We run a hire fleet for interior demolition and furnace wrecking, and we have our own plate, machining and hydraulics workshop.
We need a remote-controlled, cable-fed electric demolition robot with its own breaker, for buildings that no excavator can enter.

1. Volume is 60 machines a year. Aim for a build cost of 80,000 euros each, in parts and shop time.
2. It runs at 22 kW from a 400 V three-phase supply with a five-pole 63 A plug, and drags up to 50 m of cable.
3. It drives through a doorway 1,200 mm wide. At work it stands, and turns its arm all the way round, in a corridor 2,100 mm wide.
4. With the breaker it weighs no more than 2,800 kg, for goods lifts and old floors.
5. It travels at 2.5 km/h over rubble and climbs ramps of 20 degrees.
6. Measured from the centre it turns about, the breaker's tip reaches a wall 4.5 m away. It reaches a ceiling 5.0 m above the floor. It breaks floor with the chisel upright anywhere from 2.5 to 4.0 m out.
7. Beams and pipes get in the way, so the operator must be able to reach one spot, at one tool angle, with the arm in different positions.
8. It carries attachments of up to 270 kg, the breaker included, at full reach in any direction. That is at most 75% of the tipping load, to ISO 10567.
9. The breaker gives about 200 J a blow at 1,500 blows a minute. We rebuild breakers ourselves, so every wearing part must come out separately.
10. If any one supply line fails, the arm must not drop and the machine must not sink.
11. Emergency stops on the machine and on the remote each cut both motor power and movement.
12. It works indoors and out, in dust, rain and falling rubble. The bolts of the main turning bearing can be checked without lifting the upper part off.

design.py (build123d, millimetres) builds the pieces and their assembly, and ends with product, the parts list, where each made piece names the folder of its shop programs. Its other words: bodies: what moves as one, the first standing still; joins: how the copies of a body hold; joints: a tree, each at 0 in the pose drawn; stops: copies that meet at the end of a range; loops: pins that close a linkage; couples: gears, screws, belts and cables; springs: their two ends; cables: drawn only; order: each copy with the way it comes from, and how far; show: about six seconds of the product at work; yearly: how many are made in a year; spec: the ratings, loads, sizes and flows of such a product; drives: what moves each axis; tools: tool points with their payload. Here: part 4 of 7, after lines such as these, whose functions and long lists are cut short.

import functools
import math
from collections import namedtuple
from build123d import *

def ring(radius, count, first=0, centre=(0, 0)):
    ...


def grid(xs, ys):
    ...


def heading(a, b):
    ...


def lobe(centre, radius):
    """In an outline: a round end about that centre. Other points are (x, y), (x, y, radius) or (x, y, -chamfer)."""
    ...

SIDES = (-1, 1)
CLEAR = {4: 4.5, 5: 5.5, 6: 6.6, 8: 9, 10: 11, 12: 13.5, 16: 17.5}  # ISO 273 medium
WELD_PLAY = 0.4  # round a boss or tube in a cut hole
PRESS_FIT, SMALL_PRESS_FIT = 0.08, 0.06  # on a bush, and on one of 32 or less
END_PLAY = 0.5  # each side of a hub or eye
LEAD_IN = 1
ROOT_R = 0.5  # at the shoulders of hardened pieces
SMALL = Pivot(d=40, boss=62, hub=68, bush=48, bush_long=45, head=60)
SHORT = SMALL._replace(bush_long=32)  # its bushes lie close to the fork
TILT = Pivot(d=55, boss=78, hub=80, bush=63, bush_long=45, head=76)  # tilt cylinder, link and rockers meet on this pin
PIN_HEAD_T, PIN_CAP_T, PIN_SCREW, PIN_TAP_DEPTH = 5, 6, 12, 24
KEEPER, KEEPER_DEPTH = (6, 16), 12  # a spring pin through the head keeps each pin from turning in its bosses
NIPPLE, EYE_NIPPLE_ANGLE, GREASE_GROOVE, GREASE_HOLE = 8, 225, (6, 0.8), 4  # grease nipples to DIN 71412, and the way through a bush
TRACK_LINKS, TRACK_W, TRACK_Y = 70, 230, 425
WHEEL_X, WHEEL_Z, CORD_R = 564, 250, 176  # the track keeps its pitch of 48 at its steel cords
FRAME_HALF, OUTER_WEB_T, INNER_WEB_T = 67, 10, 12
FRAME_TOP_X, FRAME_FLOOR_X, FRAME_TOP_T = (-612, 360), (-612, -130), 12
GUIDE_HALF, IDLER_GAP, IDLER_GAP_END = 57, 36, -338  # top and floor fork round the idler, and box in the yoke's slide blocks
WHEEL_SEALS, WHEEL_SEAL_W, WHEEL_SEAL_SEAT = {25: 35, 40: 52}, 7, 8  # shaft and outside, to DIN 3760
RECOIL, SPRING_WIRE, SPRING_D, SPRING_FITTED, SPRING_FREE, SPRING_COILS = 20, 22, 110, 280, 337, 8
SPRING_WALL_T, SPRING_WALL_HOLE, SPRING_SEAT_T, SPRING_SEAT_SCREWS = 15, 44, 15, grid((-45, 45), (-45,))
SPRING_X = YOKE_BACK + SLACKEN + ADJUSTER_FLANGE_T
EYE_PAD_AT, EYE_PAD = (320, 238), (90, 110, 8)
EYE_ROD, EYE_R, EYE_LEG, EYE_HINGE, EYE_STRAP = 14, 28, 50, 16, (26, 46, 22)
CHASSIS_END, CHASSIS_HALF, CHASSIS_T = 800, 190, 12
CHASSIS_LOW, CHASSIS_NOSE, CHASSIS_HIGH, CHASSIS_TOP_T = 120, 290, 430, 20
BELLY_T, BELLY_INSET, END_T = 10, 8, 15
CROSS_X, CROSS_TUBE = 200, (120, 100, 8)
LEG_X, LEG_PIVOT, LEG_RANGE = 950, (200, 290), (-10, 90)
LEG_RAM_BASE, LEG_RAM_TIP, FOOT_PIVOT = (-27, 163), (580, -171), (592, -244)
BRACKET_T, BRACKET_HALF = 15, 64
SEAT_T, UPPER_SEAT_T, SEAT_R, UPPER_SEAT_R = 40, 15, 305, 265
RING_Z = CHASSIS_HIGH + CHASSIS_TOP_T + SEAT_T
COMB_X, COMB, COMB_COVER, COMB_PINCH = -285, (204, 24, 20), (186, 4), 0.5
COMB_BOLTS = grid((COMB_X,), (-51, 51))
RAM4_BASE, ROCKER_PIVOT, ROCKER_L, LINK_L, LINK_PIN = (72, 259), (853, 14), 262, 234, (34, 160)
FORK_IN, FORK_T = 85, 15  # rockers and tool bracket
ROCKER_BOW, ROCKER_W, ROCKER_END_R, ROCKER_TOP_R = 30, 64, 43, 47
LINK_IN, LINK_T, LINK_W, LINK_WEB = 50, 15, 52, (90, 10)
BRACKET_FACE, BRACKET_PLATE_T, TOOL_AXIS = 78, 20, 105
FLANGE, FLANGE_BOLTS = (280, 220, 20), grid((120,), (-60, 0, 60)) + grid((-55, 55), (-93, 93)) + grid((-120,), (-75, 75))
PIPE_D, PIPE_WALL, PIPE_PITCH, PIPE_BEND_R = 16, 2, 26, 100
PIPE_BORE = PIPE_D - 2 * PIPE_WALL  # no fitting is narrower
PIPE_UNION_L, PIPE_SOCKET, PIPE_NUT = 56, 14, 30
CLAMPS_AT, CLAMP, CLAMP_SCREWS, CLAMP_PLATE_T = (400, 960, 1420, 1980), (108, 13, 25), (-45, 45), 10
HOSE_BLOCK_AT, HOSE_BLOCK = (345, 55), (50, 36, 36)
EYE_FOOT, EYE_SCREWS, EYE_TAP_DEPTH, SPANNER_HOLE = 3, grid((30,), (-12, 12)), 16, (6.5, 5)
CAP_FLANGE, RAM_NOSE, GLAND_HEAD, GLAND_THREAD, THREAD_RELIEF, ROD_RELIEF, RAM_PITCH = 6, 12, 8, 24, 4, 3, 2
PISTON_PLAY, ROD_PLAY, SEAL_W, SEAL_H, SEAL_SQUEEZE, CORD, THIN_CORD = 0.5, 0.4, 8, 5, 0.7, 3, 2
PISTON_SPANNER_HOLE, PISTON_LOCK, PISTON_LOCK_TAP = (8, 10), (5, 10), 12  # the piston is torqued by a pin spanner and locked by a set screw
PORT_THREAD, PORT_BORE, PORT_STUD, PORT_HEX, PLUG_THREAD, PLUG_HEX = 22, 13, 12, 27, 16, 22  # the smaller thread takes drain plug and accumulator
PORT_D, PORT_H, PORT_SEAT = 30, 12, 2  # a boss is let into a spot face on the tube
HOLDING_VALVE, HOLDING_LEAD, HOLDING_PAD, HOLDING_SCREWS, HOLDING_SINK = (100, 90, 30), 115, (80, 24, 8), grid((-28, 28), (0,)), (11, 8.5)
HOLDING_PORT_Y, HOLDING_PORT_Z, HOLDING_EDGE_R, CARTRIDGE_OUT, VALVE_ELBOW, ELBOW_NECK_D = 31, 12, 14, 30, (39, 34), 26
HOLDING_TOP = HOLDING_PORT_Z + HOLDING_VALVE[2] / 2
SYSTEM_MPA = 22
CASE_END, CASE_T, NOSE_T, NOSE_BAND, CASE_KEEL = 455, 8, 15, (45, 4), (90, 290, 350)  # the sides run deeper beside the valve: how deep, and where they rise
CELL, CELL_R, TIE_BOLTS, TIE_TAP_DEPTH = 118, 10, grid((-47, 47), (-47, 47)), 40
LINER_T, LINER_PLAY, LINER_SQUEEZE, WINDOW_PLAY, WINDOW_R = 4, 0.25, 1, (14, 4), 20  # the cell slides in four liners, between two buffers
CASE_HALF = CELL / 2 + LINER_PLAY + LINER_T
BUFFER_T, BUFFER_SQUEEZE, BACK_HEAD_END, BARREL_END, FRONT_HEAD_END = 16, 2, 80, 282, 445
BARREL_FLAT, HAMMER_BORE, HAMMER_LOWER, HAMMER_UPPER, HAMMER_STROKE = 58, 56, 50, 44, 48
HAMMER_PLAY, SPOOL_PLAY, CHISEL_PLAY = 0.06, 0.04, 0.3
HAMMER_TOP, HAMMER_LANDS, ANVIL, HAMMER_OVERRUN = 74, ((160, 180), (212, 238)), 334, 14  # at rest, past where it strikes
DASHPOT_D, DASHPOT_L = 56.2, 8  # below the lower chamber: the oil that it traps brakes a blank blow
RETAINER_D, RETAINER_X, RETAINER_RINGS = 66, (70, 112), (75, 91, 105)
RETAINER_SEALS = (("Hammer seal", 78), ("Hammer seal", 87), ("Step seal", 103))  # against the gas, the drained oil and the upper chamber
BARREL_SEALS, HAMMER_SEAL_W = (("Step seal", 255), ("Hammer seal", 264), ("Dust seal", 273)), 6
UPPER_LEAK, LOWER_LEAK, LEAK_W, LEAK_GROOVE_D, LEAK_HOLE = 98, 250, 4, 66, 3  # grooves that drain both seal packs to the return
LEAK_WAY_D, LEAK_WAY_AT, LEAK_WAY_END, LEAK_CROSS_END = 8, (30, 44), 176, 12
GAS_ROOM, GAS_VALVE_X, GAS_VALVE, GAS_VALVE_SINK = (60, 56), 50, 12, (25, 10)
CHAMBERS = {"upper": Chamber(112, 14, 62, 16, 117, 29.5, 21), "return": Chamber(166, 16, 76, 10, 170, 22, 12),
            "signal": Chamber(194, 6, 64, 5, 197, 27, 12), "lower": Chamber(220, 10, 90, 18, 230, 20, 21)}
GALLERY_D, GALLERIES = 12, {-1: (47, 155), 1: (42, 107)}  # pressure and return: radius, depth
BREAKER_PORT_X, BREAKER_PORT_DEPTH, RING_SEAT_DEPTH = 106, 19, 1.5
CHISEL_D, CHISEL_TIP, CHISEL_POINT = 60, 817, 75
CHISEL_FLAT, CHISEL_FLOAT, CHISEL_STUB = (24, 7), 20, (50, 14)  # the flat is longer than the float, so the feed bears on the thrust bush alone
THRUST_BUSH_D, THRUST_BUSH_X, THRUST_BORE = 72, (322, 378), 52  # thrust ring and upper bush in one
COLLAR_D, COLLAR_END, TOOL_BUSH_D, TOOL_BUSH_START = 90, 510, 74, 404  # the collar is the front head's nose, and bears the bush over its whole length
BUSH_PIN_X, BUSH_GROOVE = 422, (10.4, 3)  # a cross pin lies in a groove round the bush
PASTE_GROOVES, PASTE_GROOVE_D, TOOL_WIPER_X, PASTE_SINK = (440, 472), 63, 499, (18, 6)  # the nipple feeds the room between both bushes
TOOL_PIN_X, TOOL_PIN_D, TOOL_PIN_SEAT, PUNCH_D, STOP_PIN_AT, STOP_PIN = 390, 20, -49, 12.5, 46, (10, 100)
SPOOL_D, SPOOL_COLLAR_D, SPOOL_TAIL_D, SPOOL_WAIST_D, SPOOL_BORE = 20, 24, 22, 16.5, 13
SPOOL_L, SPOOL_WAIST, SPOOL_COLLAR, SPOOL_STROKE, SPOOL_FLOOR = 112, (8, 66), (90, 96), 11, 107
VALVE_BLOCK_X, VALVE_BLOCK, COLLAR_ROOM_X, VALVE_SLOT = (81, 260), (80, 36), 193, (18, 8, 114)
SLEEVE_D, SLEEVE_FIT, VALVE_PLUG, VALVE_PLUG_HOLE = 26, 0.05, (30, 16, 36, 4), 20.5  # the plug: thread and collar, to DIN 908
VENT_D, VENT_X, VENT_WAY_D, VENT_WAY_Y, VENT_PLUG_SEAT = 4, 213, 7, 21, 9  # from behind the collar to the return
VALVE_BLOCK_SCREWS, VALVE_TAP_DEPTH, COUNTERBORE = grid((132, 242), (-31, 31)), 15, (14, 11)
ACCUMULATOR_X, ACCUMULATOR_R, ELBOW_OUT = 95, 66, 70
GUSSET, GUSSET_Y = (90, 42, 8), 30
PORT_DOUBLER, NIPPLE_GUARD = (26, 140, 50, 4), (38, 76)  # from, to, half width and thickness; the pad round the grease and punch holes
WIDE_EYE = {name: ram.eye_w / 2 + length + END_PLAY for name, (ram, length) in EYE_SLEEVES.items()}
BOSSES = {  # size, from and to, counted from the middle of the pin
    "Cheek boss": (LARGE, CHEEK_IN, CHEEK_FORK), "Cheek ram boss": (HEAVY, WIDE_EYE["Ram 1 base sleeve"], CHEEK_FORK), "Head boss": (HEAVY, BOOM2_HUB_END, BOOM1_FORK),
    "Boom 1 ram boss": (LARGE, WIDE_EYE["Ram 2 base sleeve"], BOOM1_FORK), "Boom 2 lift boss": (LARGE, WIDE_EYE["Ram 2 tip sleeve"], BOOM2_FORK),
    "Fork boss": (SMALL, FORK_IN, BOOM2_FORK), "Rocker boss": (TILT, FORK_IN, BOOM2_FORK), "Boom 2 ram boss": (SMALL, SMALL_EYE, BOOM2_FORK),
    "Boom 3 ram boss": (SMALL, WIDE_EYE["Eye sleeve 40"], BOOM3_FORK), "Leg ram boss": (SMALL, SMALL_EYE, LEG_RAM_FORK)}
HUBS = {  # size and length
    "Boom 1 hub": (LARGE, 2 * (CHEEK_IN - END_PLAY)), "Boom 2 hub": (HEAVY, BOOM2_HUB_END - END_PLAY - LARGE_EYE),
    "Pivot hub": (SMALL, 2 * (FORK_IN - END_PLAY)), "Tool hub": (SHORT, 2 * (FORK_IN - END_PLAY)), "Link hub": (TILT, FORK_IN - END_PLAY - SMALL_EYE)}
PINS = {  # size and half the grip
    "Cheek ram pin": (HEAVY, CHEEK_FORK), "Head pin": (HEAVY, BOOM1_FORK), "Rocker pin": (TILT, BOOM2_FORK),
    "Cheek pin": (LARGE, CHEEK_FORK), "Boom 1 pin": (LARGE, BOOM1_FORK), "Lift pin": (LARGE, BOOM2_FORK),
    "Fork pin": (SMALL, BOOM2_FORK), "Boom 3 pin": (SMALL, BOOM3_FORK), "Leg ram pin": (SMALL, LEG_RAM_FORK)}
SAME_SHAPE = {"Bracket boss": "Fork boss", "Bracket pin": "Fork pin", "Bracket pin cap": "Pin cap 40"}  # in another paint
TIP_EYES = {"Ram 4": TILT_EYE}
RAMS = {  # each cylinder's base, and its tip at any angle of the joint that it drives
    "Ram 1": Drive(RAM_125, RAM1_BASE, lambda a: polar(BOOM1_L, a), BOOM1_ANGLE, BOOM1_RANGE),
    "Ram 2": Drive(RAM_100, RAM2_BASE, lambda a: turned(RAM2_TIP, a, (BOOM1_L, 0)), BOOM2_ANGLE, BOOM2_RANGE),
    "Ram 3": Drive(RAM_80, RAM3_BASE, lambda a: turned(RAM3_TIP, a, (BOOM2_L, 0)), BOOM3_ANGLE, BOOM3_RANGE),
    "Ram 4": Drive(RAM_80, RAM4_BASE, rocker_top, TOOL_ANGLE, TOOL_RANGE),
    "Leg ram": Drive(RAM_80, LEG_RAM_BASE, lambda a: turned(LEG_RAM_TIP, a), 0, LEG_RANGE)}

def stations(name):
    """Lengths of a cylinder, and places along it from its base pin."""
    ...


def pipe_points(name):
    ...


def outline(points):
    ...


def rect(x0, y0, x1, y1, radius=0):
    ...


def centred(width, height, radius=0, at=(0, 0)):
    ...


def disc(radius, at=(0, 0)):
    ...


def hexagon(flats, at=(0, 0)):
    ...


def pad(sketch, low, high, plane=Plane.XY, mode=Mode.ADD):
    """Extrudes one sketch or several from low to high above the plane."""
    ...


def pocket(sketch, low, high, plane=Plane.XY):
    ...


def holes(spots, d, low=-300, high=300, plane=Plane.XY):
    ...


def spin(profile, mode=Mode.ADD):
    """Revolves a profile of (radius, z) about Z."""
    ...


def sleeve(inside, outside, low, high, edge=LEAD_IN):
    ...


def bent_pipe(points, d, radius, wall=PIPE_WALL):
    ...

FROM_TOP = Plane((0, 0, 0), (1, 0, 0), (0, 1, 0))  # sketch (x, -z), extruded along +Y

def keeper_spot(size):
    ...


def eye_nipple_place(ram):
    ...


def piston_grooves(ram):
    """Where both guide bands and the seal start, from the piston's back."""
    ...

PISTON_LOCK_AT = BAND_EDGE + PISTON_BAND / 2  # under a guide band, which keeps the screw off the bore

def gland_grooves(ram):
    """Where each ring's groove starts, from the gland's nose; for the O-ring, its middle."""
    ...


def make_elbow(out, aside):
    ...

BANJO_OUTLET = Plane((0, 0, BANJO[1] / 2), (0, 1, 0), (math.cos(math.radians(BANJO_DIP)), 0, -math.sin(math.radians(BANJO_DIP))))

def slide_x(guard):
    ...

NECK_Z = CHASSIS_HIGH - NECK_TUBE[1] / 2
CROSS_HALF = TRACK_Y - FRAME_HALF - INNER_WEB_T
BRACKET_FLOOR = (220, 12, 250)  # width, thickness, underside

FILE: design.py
def make_hose_block():
    length, width, height = HOSE_BLOCK
    with BuildPart() as block:
        pad(centred(length, width), 0, height)
        holes([(0, height / 2)], PORT_THREAD, -length, length, Plane.YZ)
    return block.part


def make_hose_union():
    with BuildPart() as union:
        pad(disc(PORT_THREAD / 2), -PORT_STUD, 0)
        pad(hexagon(PORT_HEX), 0, 12)
        pad(disc(12.5), 12, 34)
        holes([(0, 0)], PIPE_BORE)
    return union.part


def make_pipe(name):
    with BuildPart() as pipe:
        bent_pipe(pipe_points(name), PIPE_D, PIPE_BEND_R)
    return pipe.part


def make_pipe_union():
    with BuildPart() as union:
        pad(disc(11.5), -PIPE_SOCKET, PIPE_UNION_L)
        for start, end in ((-PIPE_SOCKET, 2), (5, 12), (15, 29)):  # pipe nut, body and hose nut
            pad(outline(ring(PIPE_NUT / math.sqrt(3), 6)), start, end)
        holes([(0, 0)], PIPE_D, -PIPE_SOCKET, 0)
        holes([(0, 0)], PIPE_BORE)
    return union.part


def make_pipe_clamp():
    length, height, t = CLAMP
    with BuildPart() as clamp:
        pad(rect(-length / 2, 0.3, length / 2, height), -t / 2, t / 2)
        holes([(k * PIPE_PITCH, 0) for k in (-1, 0, 1)], PIPE_D)
        holes([(x, 0) for x in CLAMP_SCREWS], CLEAR[8], 0, height, FROM_TOP)
    return clamp.part


def make_clamp_plate():
    with BuildPart() as plate:
        pad(centred(CLAMP[0] + 4, CLAMP[2] + 4, 4), 0, CLAMP_PLATE_T)
        holes([(x, 0) for x in CLAMP_SCREWS], 8)
    return plate.part


def make_rocker():
    half, middle = ROCKER_W / 2, ROCKER_L / 2
    with BuildPart() as rocker:
        pad(outline([lobe((0, 0), ROCKER_END_R), (middle, ROCKER_BOW - half + 6, 130), lobe((ROCKER_L, 0), ROCKER_TOP_R), (middle, ROCKER_BOW + half + 8, 380)]), 0, FORK_T)
        holes([(0, 0)], SMALL.boss + WELD_PLAY)
        holes([(ROCKER_L, 0)], TILT.boss + WELD_PLAY)
    return rocker.part


def make_link_plate():
    end = SMALL.hub / 2 + 8
    with BuildPart() as plate:
        pad(outline([lobe((0, 0), ROCKER_TOP_R), (LINK_L / 2, -LINK_W / 2, 300), lobe((LINK_L, 0), end), (LINK_L / 2, LINK_W / 2, 300)]), 0, LINK_T)
        holes([(0, 0)], TILT.hub + WELD_PLAY)
        holes([(LINK_L, 0)], SMALL.hub + WELD_PLAY)
    return plate.part


def make_link_web():
    with BuildPart() as web:
        pad(centred(LINK_WEB[0], 2 * LINK_IN), -LINK_WEB[1] / 2, LINK_WEB[1] / 2)
    return web.part


def make_bracket_cheek():
    with BuildPart() as cheek:
        pad(outline([lobe((0, 0), 46), (BRACKET_FACE, -32), (BRACKET_FACE, TOOL_AXIS + 132), (14, 204, 25), lobe(LINK_PIN, 42)]), 0, FORK_T)
        holes([(0, 0), LINK_PIN], SMALL.boss + WELD_PLAY)
    return cheek.part


def make_bracket_plate():
    with BuildPart() as plate:
        pad(centred(*FLANGE[:2], 20), 0, BRACKET_PLATE_T)
        holes(FLANGE_BOLTS, 12)
    return plate.part


# ================================================================ breaker: Z from the flange toward the tip, X toward its back
def make_breaker_flange():
    with BuildPart() as flange:
        pad(centred(*FLANGE[:2], 20), 0, FLANGE[2])
        pocket(centred(2 * CASE_HALF + 2, 2 * CASE_HALF + 2, 3), 0, FLANGE[2])
        holes(FLANGE_BOLTS, CLEAR[12])
    return flange.part


def case_side_holes():
    pocket(outline([lobe((GAS_VALVE_X, 0), 16), lobe((BREAKER_PORT_X, 0), PORT_HEX / 2 + 5)]), 0, CASE_T)
    holes([(TOOL_PIN_X, STOP_PIN_AT)], STOP_PIN[0] + 3)


def case_top_holes():
    holes([(TOOL_PIN_X, TOOL_PIN_Y)], TOOL_PIN_D + 2)


def case_floor_holes():
    (start, end), (along, aside) = VALVE_BLOCK_X, WINDOW_PLAY
    pocket(rect(start - along, -VALVE_BLOCK[0] / 2 - aside, end + along, VALVE_BLOCK[0] / 2 + aside, WINDOW_R), 0, CASE_T)
    holes([(TOOL_PIN_X, TOOL_PIN_Y)], PUNCH_D)  # for a punch, to drive the tool pin out
    holes([(TOOL_PIN_X, 0)], PASTE_SINK[0] + 4)  # for the grease gun


def make_case_side():
    half, (keel, knee, rise) = CASE_HALF + CASE_T, CASE_KEEL
    with BuildPart() as side:
        pad(outline([(FLANGE[2], half), (FLANGE[2], -keel), (knee, -keel, 60), (rise, -half, 60), (CASE_END, -half), (CASE_END, half)]), 0, CASE_T)
        case_side_holes()
    return side.part


def make_case_plate(cut_holes):
    """The case's top or floor."""
    with BuildPart() as plate:
        pad(rect(FLANGE[2], -CASE_HALF, CASE_END, CASE_HALF), 0, CASE_T)
        cut_holes()
    return plate.part


def make_liner(cut_holes):
    """The upper buffer presses it onto the nose plate, and lets it grow when it is warm; those at the sides hold the other two between them."""
    half = CASE_HALF - LINER_PLAY if cut_holes is case_side_holes else CELL / 2
    with BuildPart() as liner:
        pad(rect(BUFFER_T + BUFFER_SQUEEZE - LINER_SQUEEZE, -half, CASE_END, half), 0, LINER_T)
        cut_holes()
    return liner.part


def make_nose_plate():
    side = 2 * (CASE_HALF + CASE_T + NOSE_BAND[1])
    with BuildPart() as nose:
        pad(centred(side, side, 15), 0, NOSE_T)
        holes([(0, 0)], COLLAR_D + 4)
    return nose.part


def make_gusset():
    length, height, t = GUSSET
    with BuildPart() as gusset:
        pad(outline([(0, 0), (height, 0), (height, 8), (5, length), (0, length)]), -t / 2, t / 2)
    return gusset.part


def make_wear_plate():
    with BuildPart() as plate:
        pad(centred(2 * CASE_HALF - 20, NOSE_BAND[0], 4), 0, NOSE_BAND[1])
    return plate.part


def make_port_doubler():
    start, end, half, t = PORT_DOUBLER
    with BuildPart() as plate:
        pad(rect(start, -half, end, half, 6), 0, t)
        case_side_holes()
    return plate.part


def make_nipple_guard():
    with BuildPart() as plate:
        pad(centred(*NIPPLE_GUARD, 8, (TOOL_PIN_X, TOOL_PIN_Y / 2)), 0, CASE_T)
        case_floor_holes()
    return plate.part


def make_buffer():
    side = CELL + 2 * LINER_T
    with BuildPart() as buffer:
        pad(centred(side, side), 0, BUFFER_T + BUFFER_SQUEEZE)
        pocket([centred(40, 40, 8, (x * 1.15, y * 1.15)) for x, y in TIE_BOLTS], 0, BUFFER_T + BUFFER_SQUEEZE)
    return buffer.part


def make_nose_buffer():
    with BuildPart() as buffer:
        pad(cell_section(), 0, CASE_END - FRONT_HEAD_END + BUFFER_SQUEEZE)
        holes([(0, 0)], COLLAR_D + 8)  # room to bulge
    return buffer.part


def cell_section():
    return centred(CELL, CELL, CELL_R)


def make_back_head():
    with BuildPart() as head:
        pad(cell_section(), BUFFER_T, BACK_HEAD_END)
        holes([(0, 0)], GAS_ROOM[0], BACK_HEAD_END - GAS_ROOM[1], BACK_HEAD_END)
        spin([(0, RETAINER_X[0]), (RETAINER_D / 2, RETAINER_X[0]), (RETAINER_D / 2, BACK_HEAD_END - LEAD_IN), (RETAINER_D / 2 + LEAD_IN, BACK_HEAD_END), (0, BACK_HEAD_END)], Mode.SUBTRACT)
        holes([(0, -GAS_VALVE_X)], GAS_VALVE, 0, CELL, FROM_TOP)
        holes([(0, -GAS_VALVE_X)], GAS_VALVE_SINK[0], CELL / 2 - GAS_VALVE_SINK[1], CELL, FROM_TOP)
        holes(TIE_BOLTS, CLEAR[12])
    return head.part


def make_gas_valve():
    with BuildPart() as valve:
        pad(disc(GAS_VALVE / 2), -PORT_STUD, 0)
        pad(outline(ring(9.8, 6)), 0, 8)
    return valve.part


def make_expander_plug(d):
    with BuildPart() as plug:
        pad(disc((d + SMALL_PRESS_FIT) / 2), -d - 1, 0)
        holes([(0, 0)], 0.7 * d, -0.3 * d, 0)
    return plug.part


BARREL_STEP = CHAMBERS["lower"].start + CHAMBERS["lower"].width + DASHPOT_L


def make_breaker_barrel():
    step, lower, bore, seat = BARREL_STEP, HAMMER_LOWER / 2, HAMMER_BORE / 2, RETAINER_D / 2
    with BuildPart() as barrel:
        pad(cell_section(), BACK_HEAD_END, BARREL_END)
        spin([(0, BACK_HEAD_END), (seat + LEAD_IN, BACK_HEAD_END), (seat, BACK_HEAD_END + LEAD_IN), (seat, RETAINER_X[1]), (bore, RETAINER_X[1]), (bore, step),
              (lower + LEAD_IN, step), (lower, step + LEAD_IN), (lower, BARREL_END - LEAD_IN), (lower + LEAD_IN, BARREL_END), (0, BARREL_END)], Mode.SUBTRACT)
        for chamber in CHAMBERS.values():
            holes([(0, 0)], chamber.d, chamber.start, chamber.start + chamber.width)
            holes([(0, chamber.at)], chamber.port, -CELL, chamber.depth - BARREL_FLAT, Plane.YZ)
        holes([(0, 0)], DASHPOT_D, step - DASHPOT_L, step)
        for _, start in BARREL_SEALS:
            holes([(0, 0)], HAMMER_LOWER + 2 * SEAL_H, start, start + HAMMER_SEAL_W)
        holes([(0, 0)], LEAK_GROOVE_D, LOWER_LEAK - LEAK_W / 2, LOWER_LEAK + LEAK_W / 2)
        holes([LEAK_WAY_AT], LEAK_WAY_D, LEAK_WAY_END - VENT_D, BARREL_END)
        for d, floor in ((VENT_D, LEAK_CROSS_END), (VENT_WAY_D, CELL / 2 - VENT_PLUG_SEAT)):
            holes(grid(LEAK_WAY_AT[:1], (-LEAK_WAY_END, -LOWER_LEAK)), d, floor, CELL, FROM_TOP)
        holes([(0, -UPPER_LEAK)], LEAK_HOLE, 0, CELL, FROM_TOP)  # drilled through the return port
        pocket(rect(-CELL, -CELL, -BARREL_FLAT, CELL), BACK_HEAD_END, BARREL_END)
        for s, (radius, depth) in GALLERIES.items():
            holes([(0, s * radius)], GALLERY_D, BACK_HEAD_END, BACK_HEAD_END + depth)
            holes([(0, -BREAKER_PORT_X)], PORT_THREAD, *sorted((s * (CELL / 2 - BREAKER_PORT_DEPTH), s * CELL)), FROM_TOP)
        holes([(y, x) for x, y in VALVE_BLOCK_SCREWS], 8, -BARREL_FLAT, VALVE_TAP_DEPTH - BARREL_FLAT, Plane.YZ)
        holes(TIE_BOLTS, CLEAR[12])
    return barrel.part


def make_seal_retainer():
    with BuildPart() as retainer:
        sleeve(HAMMER_UPPER, RETAINER_D - 0.05, *RETAINER_X)
        for _, start in RETAINER_SEALS:
            holes([(0, 0)], HAMMER_UPPER + 2 * SEAL_H, start, start + HAMMER_SEAL_W)
        for middle in RETAINER_RINGS:
            pocket(disc(RETAINER_D) - disc(RETAINER_D / 2 - 0.8 * CORD), middle - 2, middle + 2)
        pocket([disc(RETAINER_D) - disc(RETAINER_D / 2 - 2), disc(HAMMER_UPPER / 2 + 2)], UPPER_LEAK - LEAK_W / 2, UPPER_LEAK + LEAK_W / 2)
        holes([(0, -UPPER_LEAK)], LEAK_HOLE, 0, RETAINER_D, FROM_TOP)
    return retainer.part


def make_hammer():
    upper, land, lower = ((d - HAMMER_PLAY) / 2 for d in (HAMMER_UPPER, HAMMER_BORE, HAMMER_LOWER))
    (a, b), (c, d) = HAMMER_LANDS
    with BuildPart() as hammer:
        spin([(0, HAMMER_TOP), (upper, HAMMER_TOP, -2), (upper, a, ROOT_R), (land, a), (land, b), (lower, b, ROOT_R), (lower, c, ROOT_R),
              (land, c), (land, d), (lower, d, ROOT_R), (lower, ANVIL, -2), (0, ANVIL)])
    return hammer.part


TOOL_PIN_Y = CHISEL_D / 2 - CHISEL_FLAT[1] + TOOL_PIN_D / 2 + 0.2
BUSH_PIN_AT = TOOL_BUSH_D / 2 - BUSH_GROOVE[1] + STOP_PIN[0] / 2 + 0.2


def make_front_head():
    upper, lower = THRUST_BUSH_D / 2, TOOL_BUSH_D / 2
    with BuildPart() as head:
        pad(cell_section(), BARREL_END, FRONT_HEAD_END)
        spin([(0, FRONT_HEAD_END), (COLLAR_D / 2 + 2, FRONT_HEAD_END), (COLLAR_D / 2, FRONT_HEAD_END + 3), (COLLAR_D / 2, COLLAR_END, -3), (0, COLLAR_END)])
        spin([(0, BARREL_END), (HAMMER_BORE / 2, BARREL_END), (HAMMER_BORE / 2, THRUST_BUSH_X[0]), (upper, THRUST_BUSH_X[0]), (upper, TOOL_BUSH_START - lower + upper),
              (lower, TOOL_BUSH_START), (lower, COLLAR_END - LEAD_IN), (lower + LEAD_IN, COLLAR_END), (0, COLLAR_END)], Mode.SUBTRACT)
        holes([(0, TOOL_PIN_X)], NIPPLE, -CELL, 0, Plane.YZ)
        holes([(0, TOOL_PIN_X)], PASTE_SINK[0], -CELL, PASTE_SINK[1] - CELL / 2, Plane.YZ)
        holes(TIE_BOLTS, 12, BARREL_END, BARREL_END + TIE_TAP_DEPTH)
        holes([(TOOL_PIN_Y, TOOL_PIN_X)], TOOL_PIN_D, TOOL_PIN_SEAT, CELL, Plane.YZ)
        holes([(TOOL_PIN_Y, TOOL_PIN_X)], PUNCH_D, plane=Plane.YZ)
        holes([(STOP_PIN_AT, -TOOL_PIN_X), (-BUSH_PIN_AT, -BUSH_PIN_X)], STOP_PIN[0], plane=FROM_TOP)
    return head.part


def make_tool_bush():
    width, depth = BUSH_GROOVE
    with BuildPart() as bush:
        sleeve(CHISEL_D, TOOL_BUSH_D + PRESS_FIT, TOOL_BUSH_START, COLLAR_END)
        pocket(disc(TOOL_BUSH_D) - disc(TOOL_BUSH_D / 2 - depth), BUSH_PIN_X - width / 2, BUSH_PIN_X + width / 2)
        for start in PASTE_GROOVES:
            holes([(0, 0)], PASTE_GROOVE_D, start, start + GREASE_GROOVE[0])
        holes([(0, 0)], CHISEL_D + 2 * SEAL_H, TOOL_WIPER_X, TOOL_WIPER_X + HAMMER_SEAL_W)
    return bush.part


def thrust_cone(radius, drop=0):
    """A point of the 45 degree seat between chisel and thrust bush."""
    return radius, ANVIL - HAMMER_OVERRUN + CHISEL_STUB[1] + radius - CHISEL_STUB[0] / 2 + drop


def make_thrust_bush():
    seat, (start, end) = (THRUST_BUSH_D + PRESS_FIT) / 2, THRUST_BUSH_X
    with BuildPart() as bush:
        spin([(THRUST_BORE / 2, start, -1), (seat, start, -1), (seat, end, -1), (CHISEL_D / 2, end, -1), thrust_cone(CHISEL_D / 2), thrust_cone(THRUST_BORE / 2)])
    return bush.part


def chisel_flat_ends():
    """The centres (y, z) of the flat's round ends; the chisel hangs on the tool pin."""
    return [(CHISEL_D / 2 - CHISEL_FLAT[1] + TOOL_PIN_D / 2, TOOL_PIN_X + 0.2 + run) for run in (0, CHISEL_FLAT[0])]


def make_chisel():
    r, stub, top = (CHISEL_D - CHISEL_PLAY) / 2, CHISEL_STUB[0] / 2, ANVIL - HAMMER_OVERRUN + CHISEL_FLOAT
    with BuildPart() as chisel:
        spin([(0, top), (stub, top, -2), thrust_cone(stub, CHISEL_FLOAT), thrust_cone(r, CHISEL_FLOAT), (r, CHISEL_TIP - CHISEL_POINT), (7, CHISEL_TIP), (0, CHISEL_TIP)])
        pocket(outline([lobe(end, TOOL_PIN_D / 2) for end in chisel_flat_ends()]), -CHISEL_D, CHISEL_D, Plane.YZ)
    return chisel.part


def make_tool_pin():
    r, top = (TOOL_PIN_D - CHISEL_PLAY) / 2, STOP_PIN_AT - STOP_PIN[0] / 2 - 0.2
    with BuildPart() as pin:
        spin([(0, TOOL_PIN_SEAT), (r, TOOL_PIN_SEAT, -1), (r, top, -1), (0, top)])
    return pin.part


SPOOL_X = -BARREL_FLAT - VALVE_BLOCK[1] / 2
SLEEVE_X = (SPOOL_FLOOR + SPOOL_STROKE + SPOOL_COLLAR[1], VALVE_BLOCK_X[1] - VALVE_PLUG[1])
SPOOL_BORES = [(SPOOL_D, SPOOL_FLOOR), (SPOOL_COLLAR_D, COLLAR_ROOM_X), (SLEEVE_D, SLEEVE_X[0])]  # diameter and floor
VENT_WAY_END, FEED_FLOOR = CHAMBERS["return"].at - 3, ACCUMULATOR_X - 6


def make_valve_block():
    (start, end), (width, height), upper = VALVE_BLOCK_X, VALVE_BLOCK, CHAMBERS["upper"]
    back = -BARREL_FLAT - height
    with BuildPart() as block:
        pad(rect(back, -width / 2, -BARREL_FLAT, width / 2), start, end)
        for d, floor in [(SPOOL_BORE, FEED_FLOOR), *SPOOL_BORES, (VALVE_PLUG[0], end - VALVE_PLUG_HOLE)]:
            holes([(SPOOL_X, 0)], d, floor, end)
        for chamber in CHAMBERS.values():
            pocket(outline([lobe((s * (VALVE_SLOT[0] - VALVE_SLOT[1]) / 2, VALVE_SLOT[2]), VALVE_SLOT[1] / 2) for s in SIDES]) if chamber is upper
                   else disc(chamber.port / 2, (0, chamber.at)), SPOOL_X, -BARREL_FLAT, Plane.YZ)
            holes([(0, chamber.at)], chamber.ring + 2 * THIN_CORD, -BARREL_FLAT - RING_SEAT_DEPTH, -BARREL_FLAT, Plane.YZ)
        holes([(SPOOL_X, VENT_WAY_Y)], VENT_WAY_D, VENT_WAY_END, end)
        for z in (VENT_X, CHAMBERS["return"].at):
            holes([(SPOOL_X, -z)], VENT_D, 0, width, FROM_TOP)
            holes([(SPOOL_X, -z)], VENT_WAY_D, width / 2 - VENT_PLUG_SEAT, width, FROM_TOP)
        holes([(y, x) for x, y in VALVE_BLOCK_SCREWS], CLEAR[8], back, 0, Plane.YZ)
        holes([(y, x) for x, y in VALVE_BLOCK_SCREWS], COUNTERBORE[0], back, back + COUNTERBORE[1], Plane.YZ)
        holes([(0, ACCUMULATOR_X)], PLUG_THREAD, back, SPOOL_X, Plane.YZ)
    return block.part


def make_spool():
    land, collar, tail = ((d - SPOOL_PLAY) / 2 for d in (SPOOL_D, SPOOL_COLLAR_D, SPOOL_TAIL_D - SLEEVE_FIT))  # the sleeve closes by its fit
    with BuildPart() as spool:
        spin([(SPOOL_BORE / 2, 0), (land, 0, -0.8), (land, SPOOL_COLLAR[0], ROOT_R), (collar, SPOOL_COLLAR[0]), (collar, SPOOL_COLLAR[1]),
              (tail, SPOOL_COLLAR[1], ROOT_R), (tail, SPOOL_L, -0.5), (SPOOL_BORE / 2, SPOOL_L)])
        pocket(disc(SPOOL_D) - disc(SPOOL_WAIST_D / 2), *SPOOL_WAIST)  # joins the upper chamber to the return
    return spool.part


def make_spool_sleeve():
    with BuildPart() as guide:
        sleeve(SPOOL_TAIL_D, SLEEVE_D + SLEEVE_FIT, *SLEEVE_X, 0.5)
        holes([(0, CHAMBERS["lower"].at)], CHAMBERS["lower"].port, 0, SLEEVE_D, Plane.YZ)
    return guide.part


def make_valve_plug():
    d, length, collar, height = VALVE_PLUG
    with BuildPart() as plug:
        pad(disc(d / 2), -length, 0)
        pad(disc(collar / 2), 0, height)
        pocket(outline(ring(9.8, 6)), -6, height)
    return plug.part


def make_accumulator():
    with BuildPart() as accumulator:
        pad(disc(PLUG_THREAD / 2), -PORT_STUD, 0)
        spin([(0, 0), (ACCUMULATOR_R, 0, -2), (ACCUMULATOR_R, 14, -2), (40, 14), (30, 22, 10), (0, 22)])
        pad([outline(ring(7, 6, 0, spot)) for spot in ring(ACCUMULATOR_R - 13, 10)], 14, 20)
    return accumulator.part


def make_breaker_elbow():
    return make_elbow(ELBOW_OUT, 45)


# ================================================================ standard parts
def make_screw(standard, d, length):
    with BuildPart() as screw:
        spin([(0, -length), (d / 2, -length, -0.6), (d / 2, 0), (0, 0)])
        if standard == "ISO4017":
            flats, height = {6: (10, 4), 8: (13, 5.3), 12: (18, 7.5), 16: (24, 10)}[d]
            pad(outline(ring(flats / math.sqrt(3), 6)), 0, height)
        elif standard == "ISO4762":
            head, key = {4: (7, 3), 6: (10, 5), 8: (13, 6), 12: (18, 10), 16: (24, 14)}[d]
            pad(disc(head / 2), 0, d)
            pocket(outline(ring(key / math.sqrt(3), 6)), 0.45 * d, d)
        else:  # button head, or ISO 7380-2 with its flange
            head = 13.6 if standard == "flanged" else 1.75 * d
            spin([(0, 0), (head / 2, 0), (head / 2, 0.12 * d), (0.36 * d, 0.55 * d), (0, 0.55 * d)])
            pocket(outline(ring(0.36 * d * 0.95, 6)), 0.2 * d, d)
    return screw.part


def make_set_screw(d, length):
    with BuildPart() as screw:
        spin([(0, -length), (d / 2, -length, -0.25 * d), (d / 2, 0), (0, 0)])
        pocket(outline(ring(d / 2 / math.sqrt(3), 6)), -0.6 * d, 0)
    return screw.part


def make_lock_nut(d):
    flats, height, top = {8: (13, 6.8, 9.2), 12: (18, 10.8, 14.4), 16: (24, 14.8, 19.6), 20: (30, 18, 24)}[d]
    with BuildPart() as nut:
        pad(outline(ring(flats / math.sqrt(3), 6)), 0, height)
        pad(disc(0.45 * flats), height, top)
        holes([(0, 0)], d)
    return nut.part


# ================================================================ where each copy stands, and the order of assembly
PLACES, SCREWS, STROKES, BOSS_MOUTHS, BODIES = {}, {}, {}, {}, {"chassis": []}
JOINS, JOINTS, LOOPS, STOPS, DRIVES, COUPLES, SPRINGS, FLOWS = ([] for _ in range(8))
APPROACH, NEAR = 1500, 50  # how far a piece travels to its place
X, Y, Z = Vector(1, 0, 0), Vector(0, 1, 0), Vector(0, 0, 1)
UPRIGHT, ACROSS, LENGTHWAYS, OVER = Location(Plane.XZ), Location(Plane.YZ), Rot(0, 90, 0), Rot(180, 0, 0)


def at(place, *point):
    return [round(v, 3) for v in (place * Pos(*point)).position]


def toward(place, direction=Z):
    return [round(v, 6) + 0 for v in (place * Pos(direction)).position - place.position]


def aim(point, direction):
    """A place whose Z points that way."""
    return Location(Plane(point, z_dir=direction))


def swung(point, angle):
    return Pos(*point) * Rot(0, 0, angle)

class Group:
    """Pieces that go together in order, placed in one frame and moving with one body."""

    def __init__(self, name, body, frame=Location()):
        self.name, self.body, self.frame, self.steps = name, body, frame, []

    def step(self, names, way, travel):
        self.steps.append({"put": names, "from": toward(self.frame, Vector(way).normalized()), "travel": travel})

    def stand(self, piece, place, body=None):
        PLACES.setdefault(piece, []).append(self.frame * place)
        name = f"{piece}-{len(PLACES[piece])}"
        BODIES.setdefault(body or self.body, []).append(name)
        return name

    def put_all(self, piece, places, way=None, body=None, travel=APPROACH, **joins):
        """Copies that come from one way: from their own +Z, if none is given."""
        names = [self.stand(piece, place, body) for place in places]
        self.step(names, way or toward(places[0]), travel)
        for kind, others in joins.items():
            JOINS.extend([name, other, kind] for name in names for other in ([others] if isinstance(others, str) else others))
        return names

    def put(self, piece, place=Location(), way=None, body=None, travel=APPROACH, **joins):
        return self.put_all(piece, [place], way, body, travel, **joins)[0]

    def nut(self, d, place, travel, side):
        self.from_side(f"Lock nut M{d}", place, travel, side)

    def from_side(self, piece, place, travel, side):
        """A piece that comes in from that side, and then along its thread."""
        name = self.stand(piece, place)
        self.steps.append({"put": [name], "path": [toward(self.frame * place, Z * travel), toward(self.frame, Vector(side).normalized() * APPROACH)]})

    def unit(self, fixed, moving, place, body, way=None, turn=0):
        """A bought unit: its fixed part, and the part that turns with another body."""
        names = [self.stand(fixed, place), self.stand(moving, place * Rot(0, 0, turn), body)]
        self.step(names, way or toward(place), APPROACH)
        return names

    def screws(self, standard, d, length, face, spots, body=None, singly=False, sunk=0):
        kind = {"ISO4017": "Bolt", "ISO4762": "Cap screw", "ISO7380": "Button screw", "flanged": "Panel screw"}[standard]
        piece = f"{kind} M{d}x{length}, thread lock"
        SCREWS[piece] = (standard, d, length)
        for batch in [[spot] for spot in spots] if singly else [spots]:
            self.put_all(piece, [face * Pos(*spot) for spot in batch], body=body, travel=length + sunk + 2)

    def pin(self, name, place, body=None, cap=None):
        """A headed pin from +Z, keyed to the boss under its head and drawn up by a cap and a bolt on the other side."""
        size, half = PINS[SAME_SHAPE.get(name, name)]
        mouth = place * Pos(*keeper_spot(size), half)
        boss = min(BOSS_MOUTHS, key=lambda copy: math.dist(BOSS_MOUTHS[copy], at(self.frame * mouth, 0, 0, 0)))
        self.put(name, place, body=body)
        self.put("Keeper pin", mouth * Pos(0, 0, PIN_HEAD_T - KEEPER[1] / 2), body=body, travel=KEEPER[1] + 2, press=boss)
        self.put(cap or f"Pin cap {size.d}", place * OVER * Pos(0, 0, half), body=body, travel=20)
        self.screws("ISO4017", PIN_SCREW, 20, place * OVER * Pos(0, 0, half + PIN_CAP_T), [(0, 0)], body)

    def boss(self, name, place, plate, travel=APPROACH):
        size, start, end = BOSSES[SAME_SHAPE.get(name, name)]
        boss = self.put(name, place * Pos(0, 0, start), travel=travel, weld=plate)
        BOSS_MOUTHS[boss] = at(self.frame * place, *keeper_spot(size), end)
        return boss

    def bosses(self, name, place, plates, travel=APPROACH):
        """A boss in each of two plates, which lie toward -Z and +Z."""
        return [self.boss(name, place * flip, plate, travel) for flip, plate in zip((OVER, Location()), plates)]

    def hub(self, name, place, plates):
        return self.put(name, place * Pos(0, 0, -HUBS[name][1] / 2), weld=plates)

    def bushes(self, hub, size, place, half, ends=(OVER, Location())):
        for flip in ends:
            self.put("Short bush 40" if size == SHORT else f"Bush {size.d}", place * flip * Pos(0, 0, half - size.bush_long), travel=size.bush_long + 5, press=hub)

    def bearings(self, shell, bush, d, bush_long, half, fork):
        """At each end of a roller or idler a bush, a seal whose lip lets grease out, and a thrust washer that stays with the fork."""
        for flip in (OVER, Location()):
            self.put(bush, flip * Pos(0, 0, half - WHEEL_SEAL_SEAT - bush_long), press=shell)
            self.put(f"Wheel seal {d}", flip * Pos(0, 0, half - WHEEL_SEAL_SEAT), press=shell)
            self.put(f"Thrust washer {d}", flip * Pos(0, 0, half + END_PLAY), body=fork)

    def eye(self, ram, place, way, onto, sleeve_name):
        """A cylinder's eye with its bush, or with two sleeves and a bush in each."""
        eye = self.put(f"Ram eye {ram.pivot.d}", place, way, weld=onto)
        if sleeve_name:
            seats = [(self.put(sleeve_name, place * flip * Pos(0, 0, ram.eye_w / 2), weld=eye), flip) for flip in (OVER, Location())]
            for seat, flip in seats:
                self.bushes(seat, ram.pivot, place, WIDE_EYE[sleeve_name] - END_PLAY, [flip])
        else:
            self.put(f"Bush {ram.pivot.d}", place * Pos(0, 0, -ram.eye_w / 2), press=eye)
        self.put("Grease nipple", place * eye_nipple_place(ram), travel=20)

    def nipple(self, size, place):
        self.put("Grease nipple", place * aim((0, size.hub / 2, 0), Y), travel=20)

    def comb(self, place):
        """Hoses run through it along X; a steel cover spreads the load of its screws."""
        self.put("Hose comb", place * ACROSS, toward(place))
        self.put("Comb cover", place * Pos(0, 0, COMB[1]))
        self.screws("ISO7380", 8, 40, place * Pos(0, 0, COMB[1] + COMB_COVER[1]), [(0, y) for _, y in COMB_BOLTS])

    def add(self, group, way):
        self.steps.append({"group": group.name, "steps": group.steps})
        self.step([f"@{group.name}"], way, APPROACH)


def hinge(name, on, place, span=None, **words):
    JOINTS.append({"name": name, "type": "hinge", "on": on, "moves": words.pop("moves", name), "at": at(place, 0, 0, 0), "axis": toward(place), **words})
    if span:
        JOINTS[-1]["range"] = [round(v, 2) for v in span]


def close_loop(first, second, place):
    LOOPS.append({"between": [first, second], "at": at(place, 0, 0, 0), "axis": toward(place)})


def fit_holding_valve(whole, kind, mouths, turn, elbows):
    """Valve, pipes and banjos go onto the cylinder as one. turn: 180 if the hoses come from the rod's end; elbows: how each leans from the tube. Returns where the hoses end."""
    length, ends = HOLDING_VALVE[0], (mouths[0], mouths[1] * Rot(0, 0, 180))
    seat, inlets = mouths[0] * Pos(HOLDING_LEAD + length / 2, 0, HOLDING_PAD[2]) * Rot(0, 0, turn), []
    piping = Group(f"{whole.name} valve", whole.body, whole.frame)
    valve = piping.put("Holding valve", seat)
    for port, piece, end in zip(("base", "rod"), ("Base port pipe", f"{kind} pipe"), ends):
        line = Group(f"{whole.name} {port} pipe", whole.body, whole.frame)
        pipe = line.put(piece, end * UPRIGHT, toward(end, -X), crimp=valve)
        line.put("Banjo eye", end * Pos(0, 0, PORT_H), toward(end, -BANJO_OUTLET.z_dir), weld=pipe)  # TIG all round; then flushed and pressure-tested
        piping.add(line, toward(end, -X))
    for k, s in enumerate(SIDES):
        inlet = seat * Pos(-length / 2, s * HOLDING_PORT_Y, HOLDING_PORT_Z) * Rot(0, -90, 0)
        if elbows:
            inlet *= Rot(0, 0, elbows[k])
            piping.from_side("Valve elbow", inlet, PORT_STUD + 4, toward(seat, s * Y))  # once the nuts of the pipes are tight
            inlet *= Pos(VALVE_ELBOW[1], 0, VALVE_ELBOW[0]) * LENGTHWAYS
        inlets.append(whole.frame * inlet)
    whole.add(piping, toward(seat))
    whole.put_all("Banjo bolt", [end * Pos(0, 0, PORT_H) for end in ends])
    whole.screws("ISO4762", 6, 25, seat * Pos(0, 0, HOLDING_TOP - HOLDING_SINK[1]), HOLDING_SCREWS)
    return inlets


def cylinder(kind, name, frame, on, drives, roll=0, ports=0, sleeves=(None, None), guard=None, valve=0, elbows=None):
    """Builds a cylinder between two bodies. roll turns it about its axis, ports turns its tube; sleeves widen its base and tip; guard is that guard's size."""
    ram, base, tip, angle, _ = RAMS[kind]
    s, size, barrel_body, rod_body = stations(kind), f"{ram.bore}", f"{name} barrel", f"{name} rod"
    pivot = frame * swung(base, heading(base, tip(angle)))
    along = lambda x: Pos(x, 0, 0) * LENGTHWAYS
    foot, piston_at, tip_place = ram.eye_r + EYE_FOOT, s.floor + s.now - s.shut, Pos(s.now, 0, 0) * Rot(0, 180, 0)
    whole = Group(name, barrel_body, pivot * Rot(roll, 0, 0))
    tube = whole.put(f"{kind} tube", Rot(ports, 0, 0) * along(s.tube_start))
    mouths = [Rot(ports, 0, 0) * Pos(x, ram.tube / 2, 0) * Rot(-90, 0, 0) for x in s.ports]
    whole.put_all("Port boss", mouths, weld=tube)
    whole.put("Valve pad", mouths[0] * Pos(HOLDING_LEAD + HOLDING_VALVE[0] / 2, 0), weld=tube)  # the bore is honed after this weld
    cap = whole.put(f"Ram cap {size}", along(foot), -X, weld=tube)
    whole.eye(ram, Rot(-roll, 0, 0), -X, cap, sleeves[0])
    if guard:
        whole.put(f"Guard slide {size}", tip_place * Pos(slide_x(guard), 0) * LENGTHWAYS, X, rod_body)

    inner = Group(f"{name} rod", rod_body, whole.frame)
    rod = inner.put(f"{kind} rod", along(piston_at))
    inner.eye(TIP_EYES.get(kind, ram), tip_place, X, rod, sleeves[1])
    head, nose = Group(f"{name} gland", barrel_body, whole.frame), s.tube_end - ram.gland - RAM_NOSE
    gland = head.put(f"Gland {size}", along(nose))
    for piece, x in gland_grooves(ram).items():
        head.put(f"{piece} {size}", along(nose + x), X if piece in ("Rod seal", "Wiper") else -X, press=[gland] * (piece == "Wiper"))
    inner.add(head, -X)
    inner.put(f"Rod O-ring {size}", along(piston_at + ram.piston - ROD_RELIEF / 2), -X)
    piston = inner.put(f"Piston {size}", along(piston_at), -X)  # piston and gland are torqued on with thread lock
    inner.put("Piston set screw, thread lock", along(piston_at) * aim((0, ram.spigot / 2 + PISTON_LOCK[1], PISTON_LOCK_AT), Y), travel=NEAR)
    back, front, seal = piston_grooves(ram)
    for piece, x in (("Piston band", front), ("Piston seal", seal), ("Piston band", back)):
        inner.put(f"{piece} {size}", along(piston_at + x), -X)
    whole.add(inner, X)
    whole.inlets = fit_holding_valve(whole, kind, mouths, valve, elbows)

    hinge(f"{name} swing", on, pivot, moves=barrel_body)
    span = [round(s.shut - s.now, 2), round(s.shut + s.stroke - s.now, 2)]
    JOINTS.append({"name": f"{name} stroke", "type": "slide", "on": barrel_body, "moves": rod_body, "at": at(pivot, s.now, 0, 0), "axis": toward(pivot, X), "range": span})
    STOPS.extend({"joint": f"{name} stroke", "at": end, "between": [piston, other]} for end, other in zip(span, (cap, gland)))
    FLOWS.extend({"of": "hydraulic oil", "bar": 10 * SYSTEM_MPA, "in": at(whole.frame * mouth, 0, 0, 1), "out": at(whole.frame * mouth, 0, 0, -ram.tube + 4 + (ram.tube - ram.bore) / 2), "bore": 6}
                 for mouth in mouths)
    pull, push = (math.pi / 4 * (ram.bore**2 - rod**2) for rod in (ram.rod, 0))
    DRIVES.append({"joint": f"{name} stroke", "by": [tube, piston], "rated": round(SYSTEM_MPA * pull, -3), "peak": round(SYSTEM_MPA * push, -3), "speed": round(750000 / push), "brake": True})
    close_loop(rod_body, drives, pivot * Pos(s.now, 0, 0))
    whole.tip, whole.rod_body, whole.guard = whole.frame * tip_place, rod_body, guard
    return whole


def ram_hinge(name, on, place, kind, ram, **words):
    """A joint that a cylinder moves; the ends of the stroke are its stops."""
    _, base, tip, angle, span = RAMS[kind]
    hinge(name, on, place, [end - angle for end in span], **words)
    STROKES[name] = lambda turn: (f"{ram.name} stroke", round(math.dist(base, tip(angle + turn)) - math.dist(base, tip(angle)), 2))


# ---------------------------------------------------------------- centre frame and track frames: one weldment
robot = Group("robot", "chassis")
TRACK_NAMES = {-1: "left", 1: "right"}
LEG_NAMES = {(e, s): f"{'front' if e < 0 else 'rear'} {TRACK_NAMES[s]} leg" for e in SIDES for s in SIDES}


def upright(y, t):
    """The place of a plate drawn in (x, z), whose face nearer the middle lies at y."""
    return Pos(0, y + t * (y > 0), 0) * UPRIGHT


def track_frame(s, x=0, z=0):
    """X along the track, Z outward from its middle."""
    return Pos(x, s * TRACK_Y, z) * Rot(-90 * s, 0, 0)


def spring_wall_place(s):
    return Pos(SPRING_X + SPRING_FITTED + SPRING_SEAT_T - WHEEL_X, s * TRACK_Y, WHEEL_Z) * ACROSS


def leg_frame(e, s):
    return Location(Plane((e * LEG_X, s * LEG_PIVOT[0], LEG_PIVOT[1]), (0, s, 0), (s, 0, 0)))


def weld_chassis():
    sides = [robot.put("Chassis side", upright(s * (CHASSIS_HALF - CHASSIS_T), CHASSIS_T), Y * s) for s in SIDES[:1]]
    belly = robot.put("Belly plate", way=Y, weld=sides)
    ends = robot.put_all("Chassis end", [Pos(x, 0, 0) * ACROSS for x in (-CHASSIS_END, CHASSIS_END - END_T)], Y, weld=sides)
    sides.append(robot.put("Chassis side", upright(CHASSIS_HALF - CHASSIS_T, CHASSIS_T), Y, weld=[belly, *ends]))
    members = robot.put_all("Cross member", [Pos(e * CROSS_X, 0, WHEEL_Z) * UPRIGHT for e in SIDES], weld=sides)
    necks = [robot.put("Neck", Pos(CHASSIS_END if e > 0 else BRACKET_HALF - LEG_X, 0, NECK_Z) * ACROSS, X * e, weld=end) for e, end in zip(SIDES, ends)]
    top = robot.put("Chassis top", Pos(0, 0, CHASSIS_HIGH), weld=sides + necks)
    robot.put("Lower ring seat", Pos(0, 0, RING_Z - SEAT_T), weld=top)
    hubs = {}
    for e, neck in zip(SIDES, necks):
        plate = lambda side: Pos(e * LEG_X + side * (BRACKET_HALF - BRACKET_T / 2) - BRACKET_T / 2, 0, 0) * ACROSS
        plates = {-e: robot.put("Leg bracket", plate(-e), X * e, weld=neck)}
        floor = robot.put("Bracket floor", Pos(e * LEG_X, 0, BRACKET_FLOOR[2]), X * e, weld=plates[-e])
        plates[e] = robot.put("Leg bracket", plate(e), X * e, weld=floor)
        for s in SIDES:
            pivot = Location(Plane((e * LEG_X, s * LEG_PIVOT[0], LEG_PIVOT[1]), Y * -e, X * e))
            hubs[robot.hub("Pivot hub", pivot, list(plates.values()))] = pivot
            robot.bosses("Leg ram boss", leg_frame(e, s) * Pos(*LEG_RAM_BASE), [plates[-s], plates[s]], NEAR)
    for s in SIDES:
        y, face = s * TRACK_Y, TRACK_Y + FRAME_HALF + OUTER_WEB_T
        inner = robot.put("Inner web", upright(s * CROSS_HALF, INNER_WEB_T), Y * s, weld=members)
        wall = robot.put("Spring wall", spring_wall_place(s), Y * s, weld=inner)
        roof = robot.put("Frame top", Pos(0, y, WHEEL_Z + GUIDE_HALF), Y * s, weld=inner)  # along the slide blocks both are welded from outside only
        floor = robot.put("Frame floor", Pos(0, y, WHEEL_Z - GUIDE_HALF - FRAME_TOP_T), Y * s, weld=inner)
        outer = robot.put("Outer web", upright(s * (TRACK_Y + FRAME_HALF), OUTER_WEB_T), Y * s, weld=[roof, floor, wall])
        plate = robot.put("Eye pad", track_frame(s, *EYE_PAD_AT) * Pos(0, 0, face - TRACK_Y), weld=outer)
        bar = Location(Plane((EYE_PAD_AT[0], s * (face + EYE_PAD[2] + END_PLAY + EYE_ROD / 2), EYE_PAD_AT[1] + EYE_HINGE), X * -s, Y * s))
        strap, _ = robot.unit("Eye strap", "Tie-down eye", bar, f"{TRACK_NAMES[s]} lashing ring")
        JOINS.append([strap, plate, "weld"])
        hinge(f"{TRACK_NAMES[s]} lashing ring", "chassis", bar * Rot(0, -90, 0), (0, 150), holds_by="hand")
    for hub, pivot in hubs.items():
        robot.bushes(hub, SMALL, pivot, HUBS["Pivot hub"][1] / 2)
        robot.nipple(SMALL, pivot)
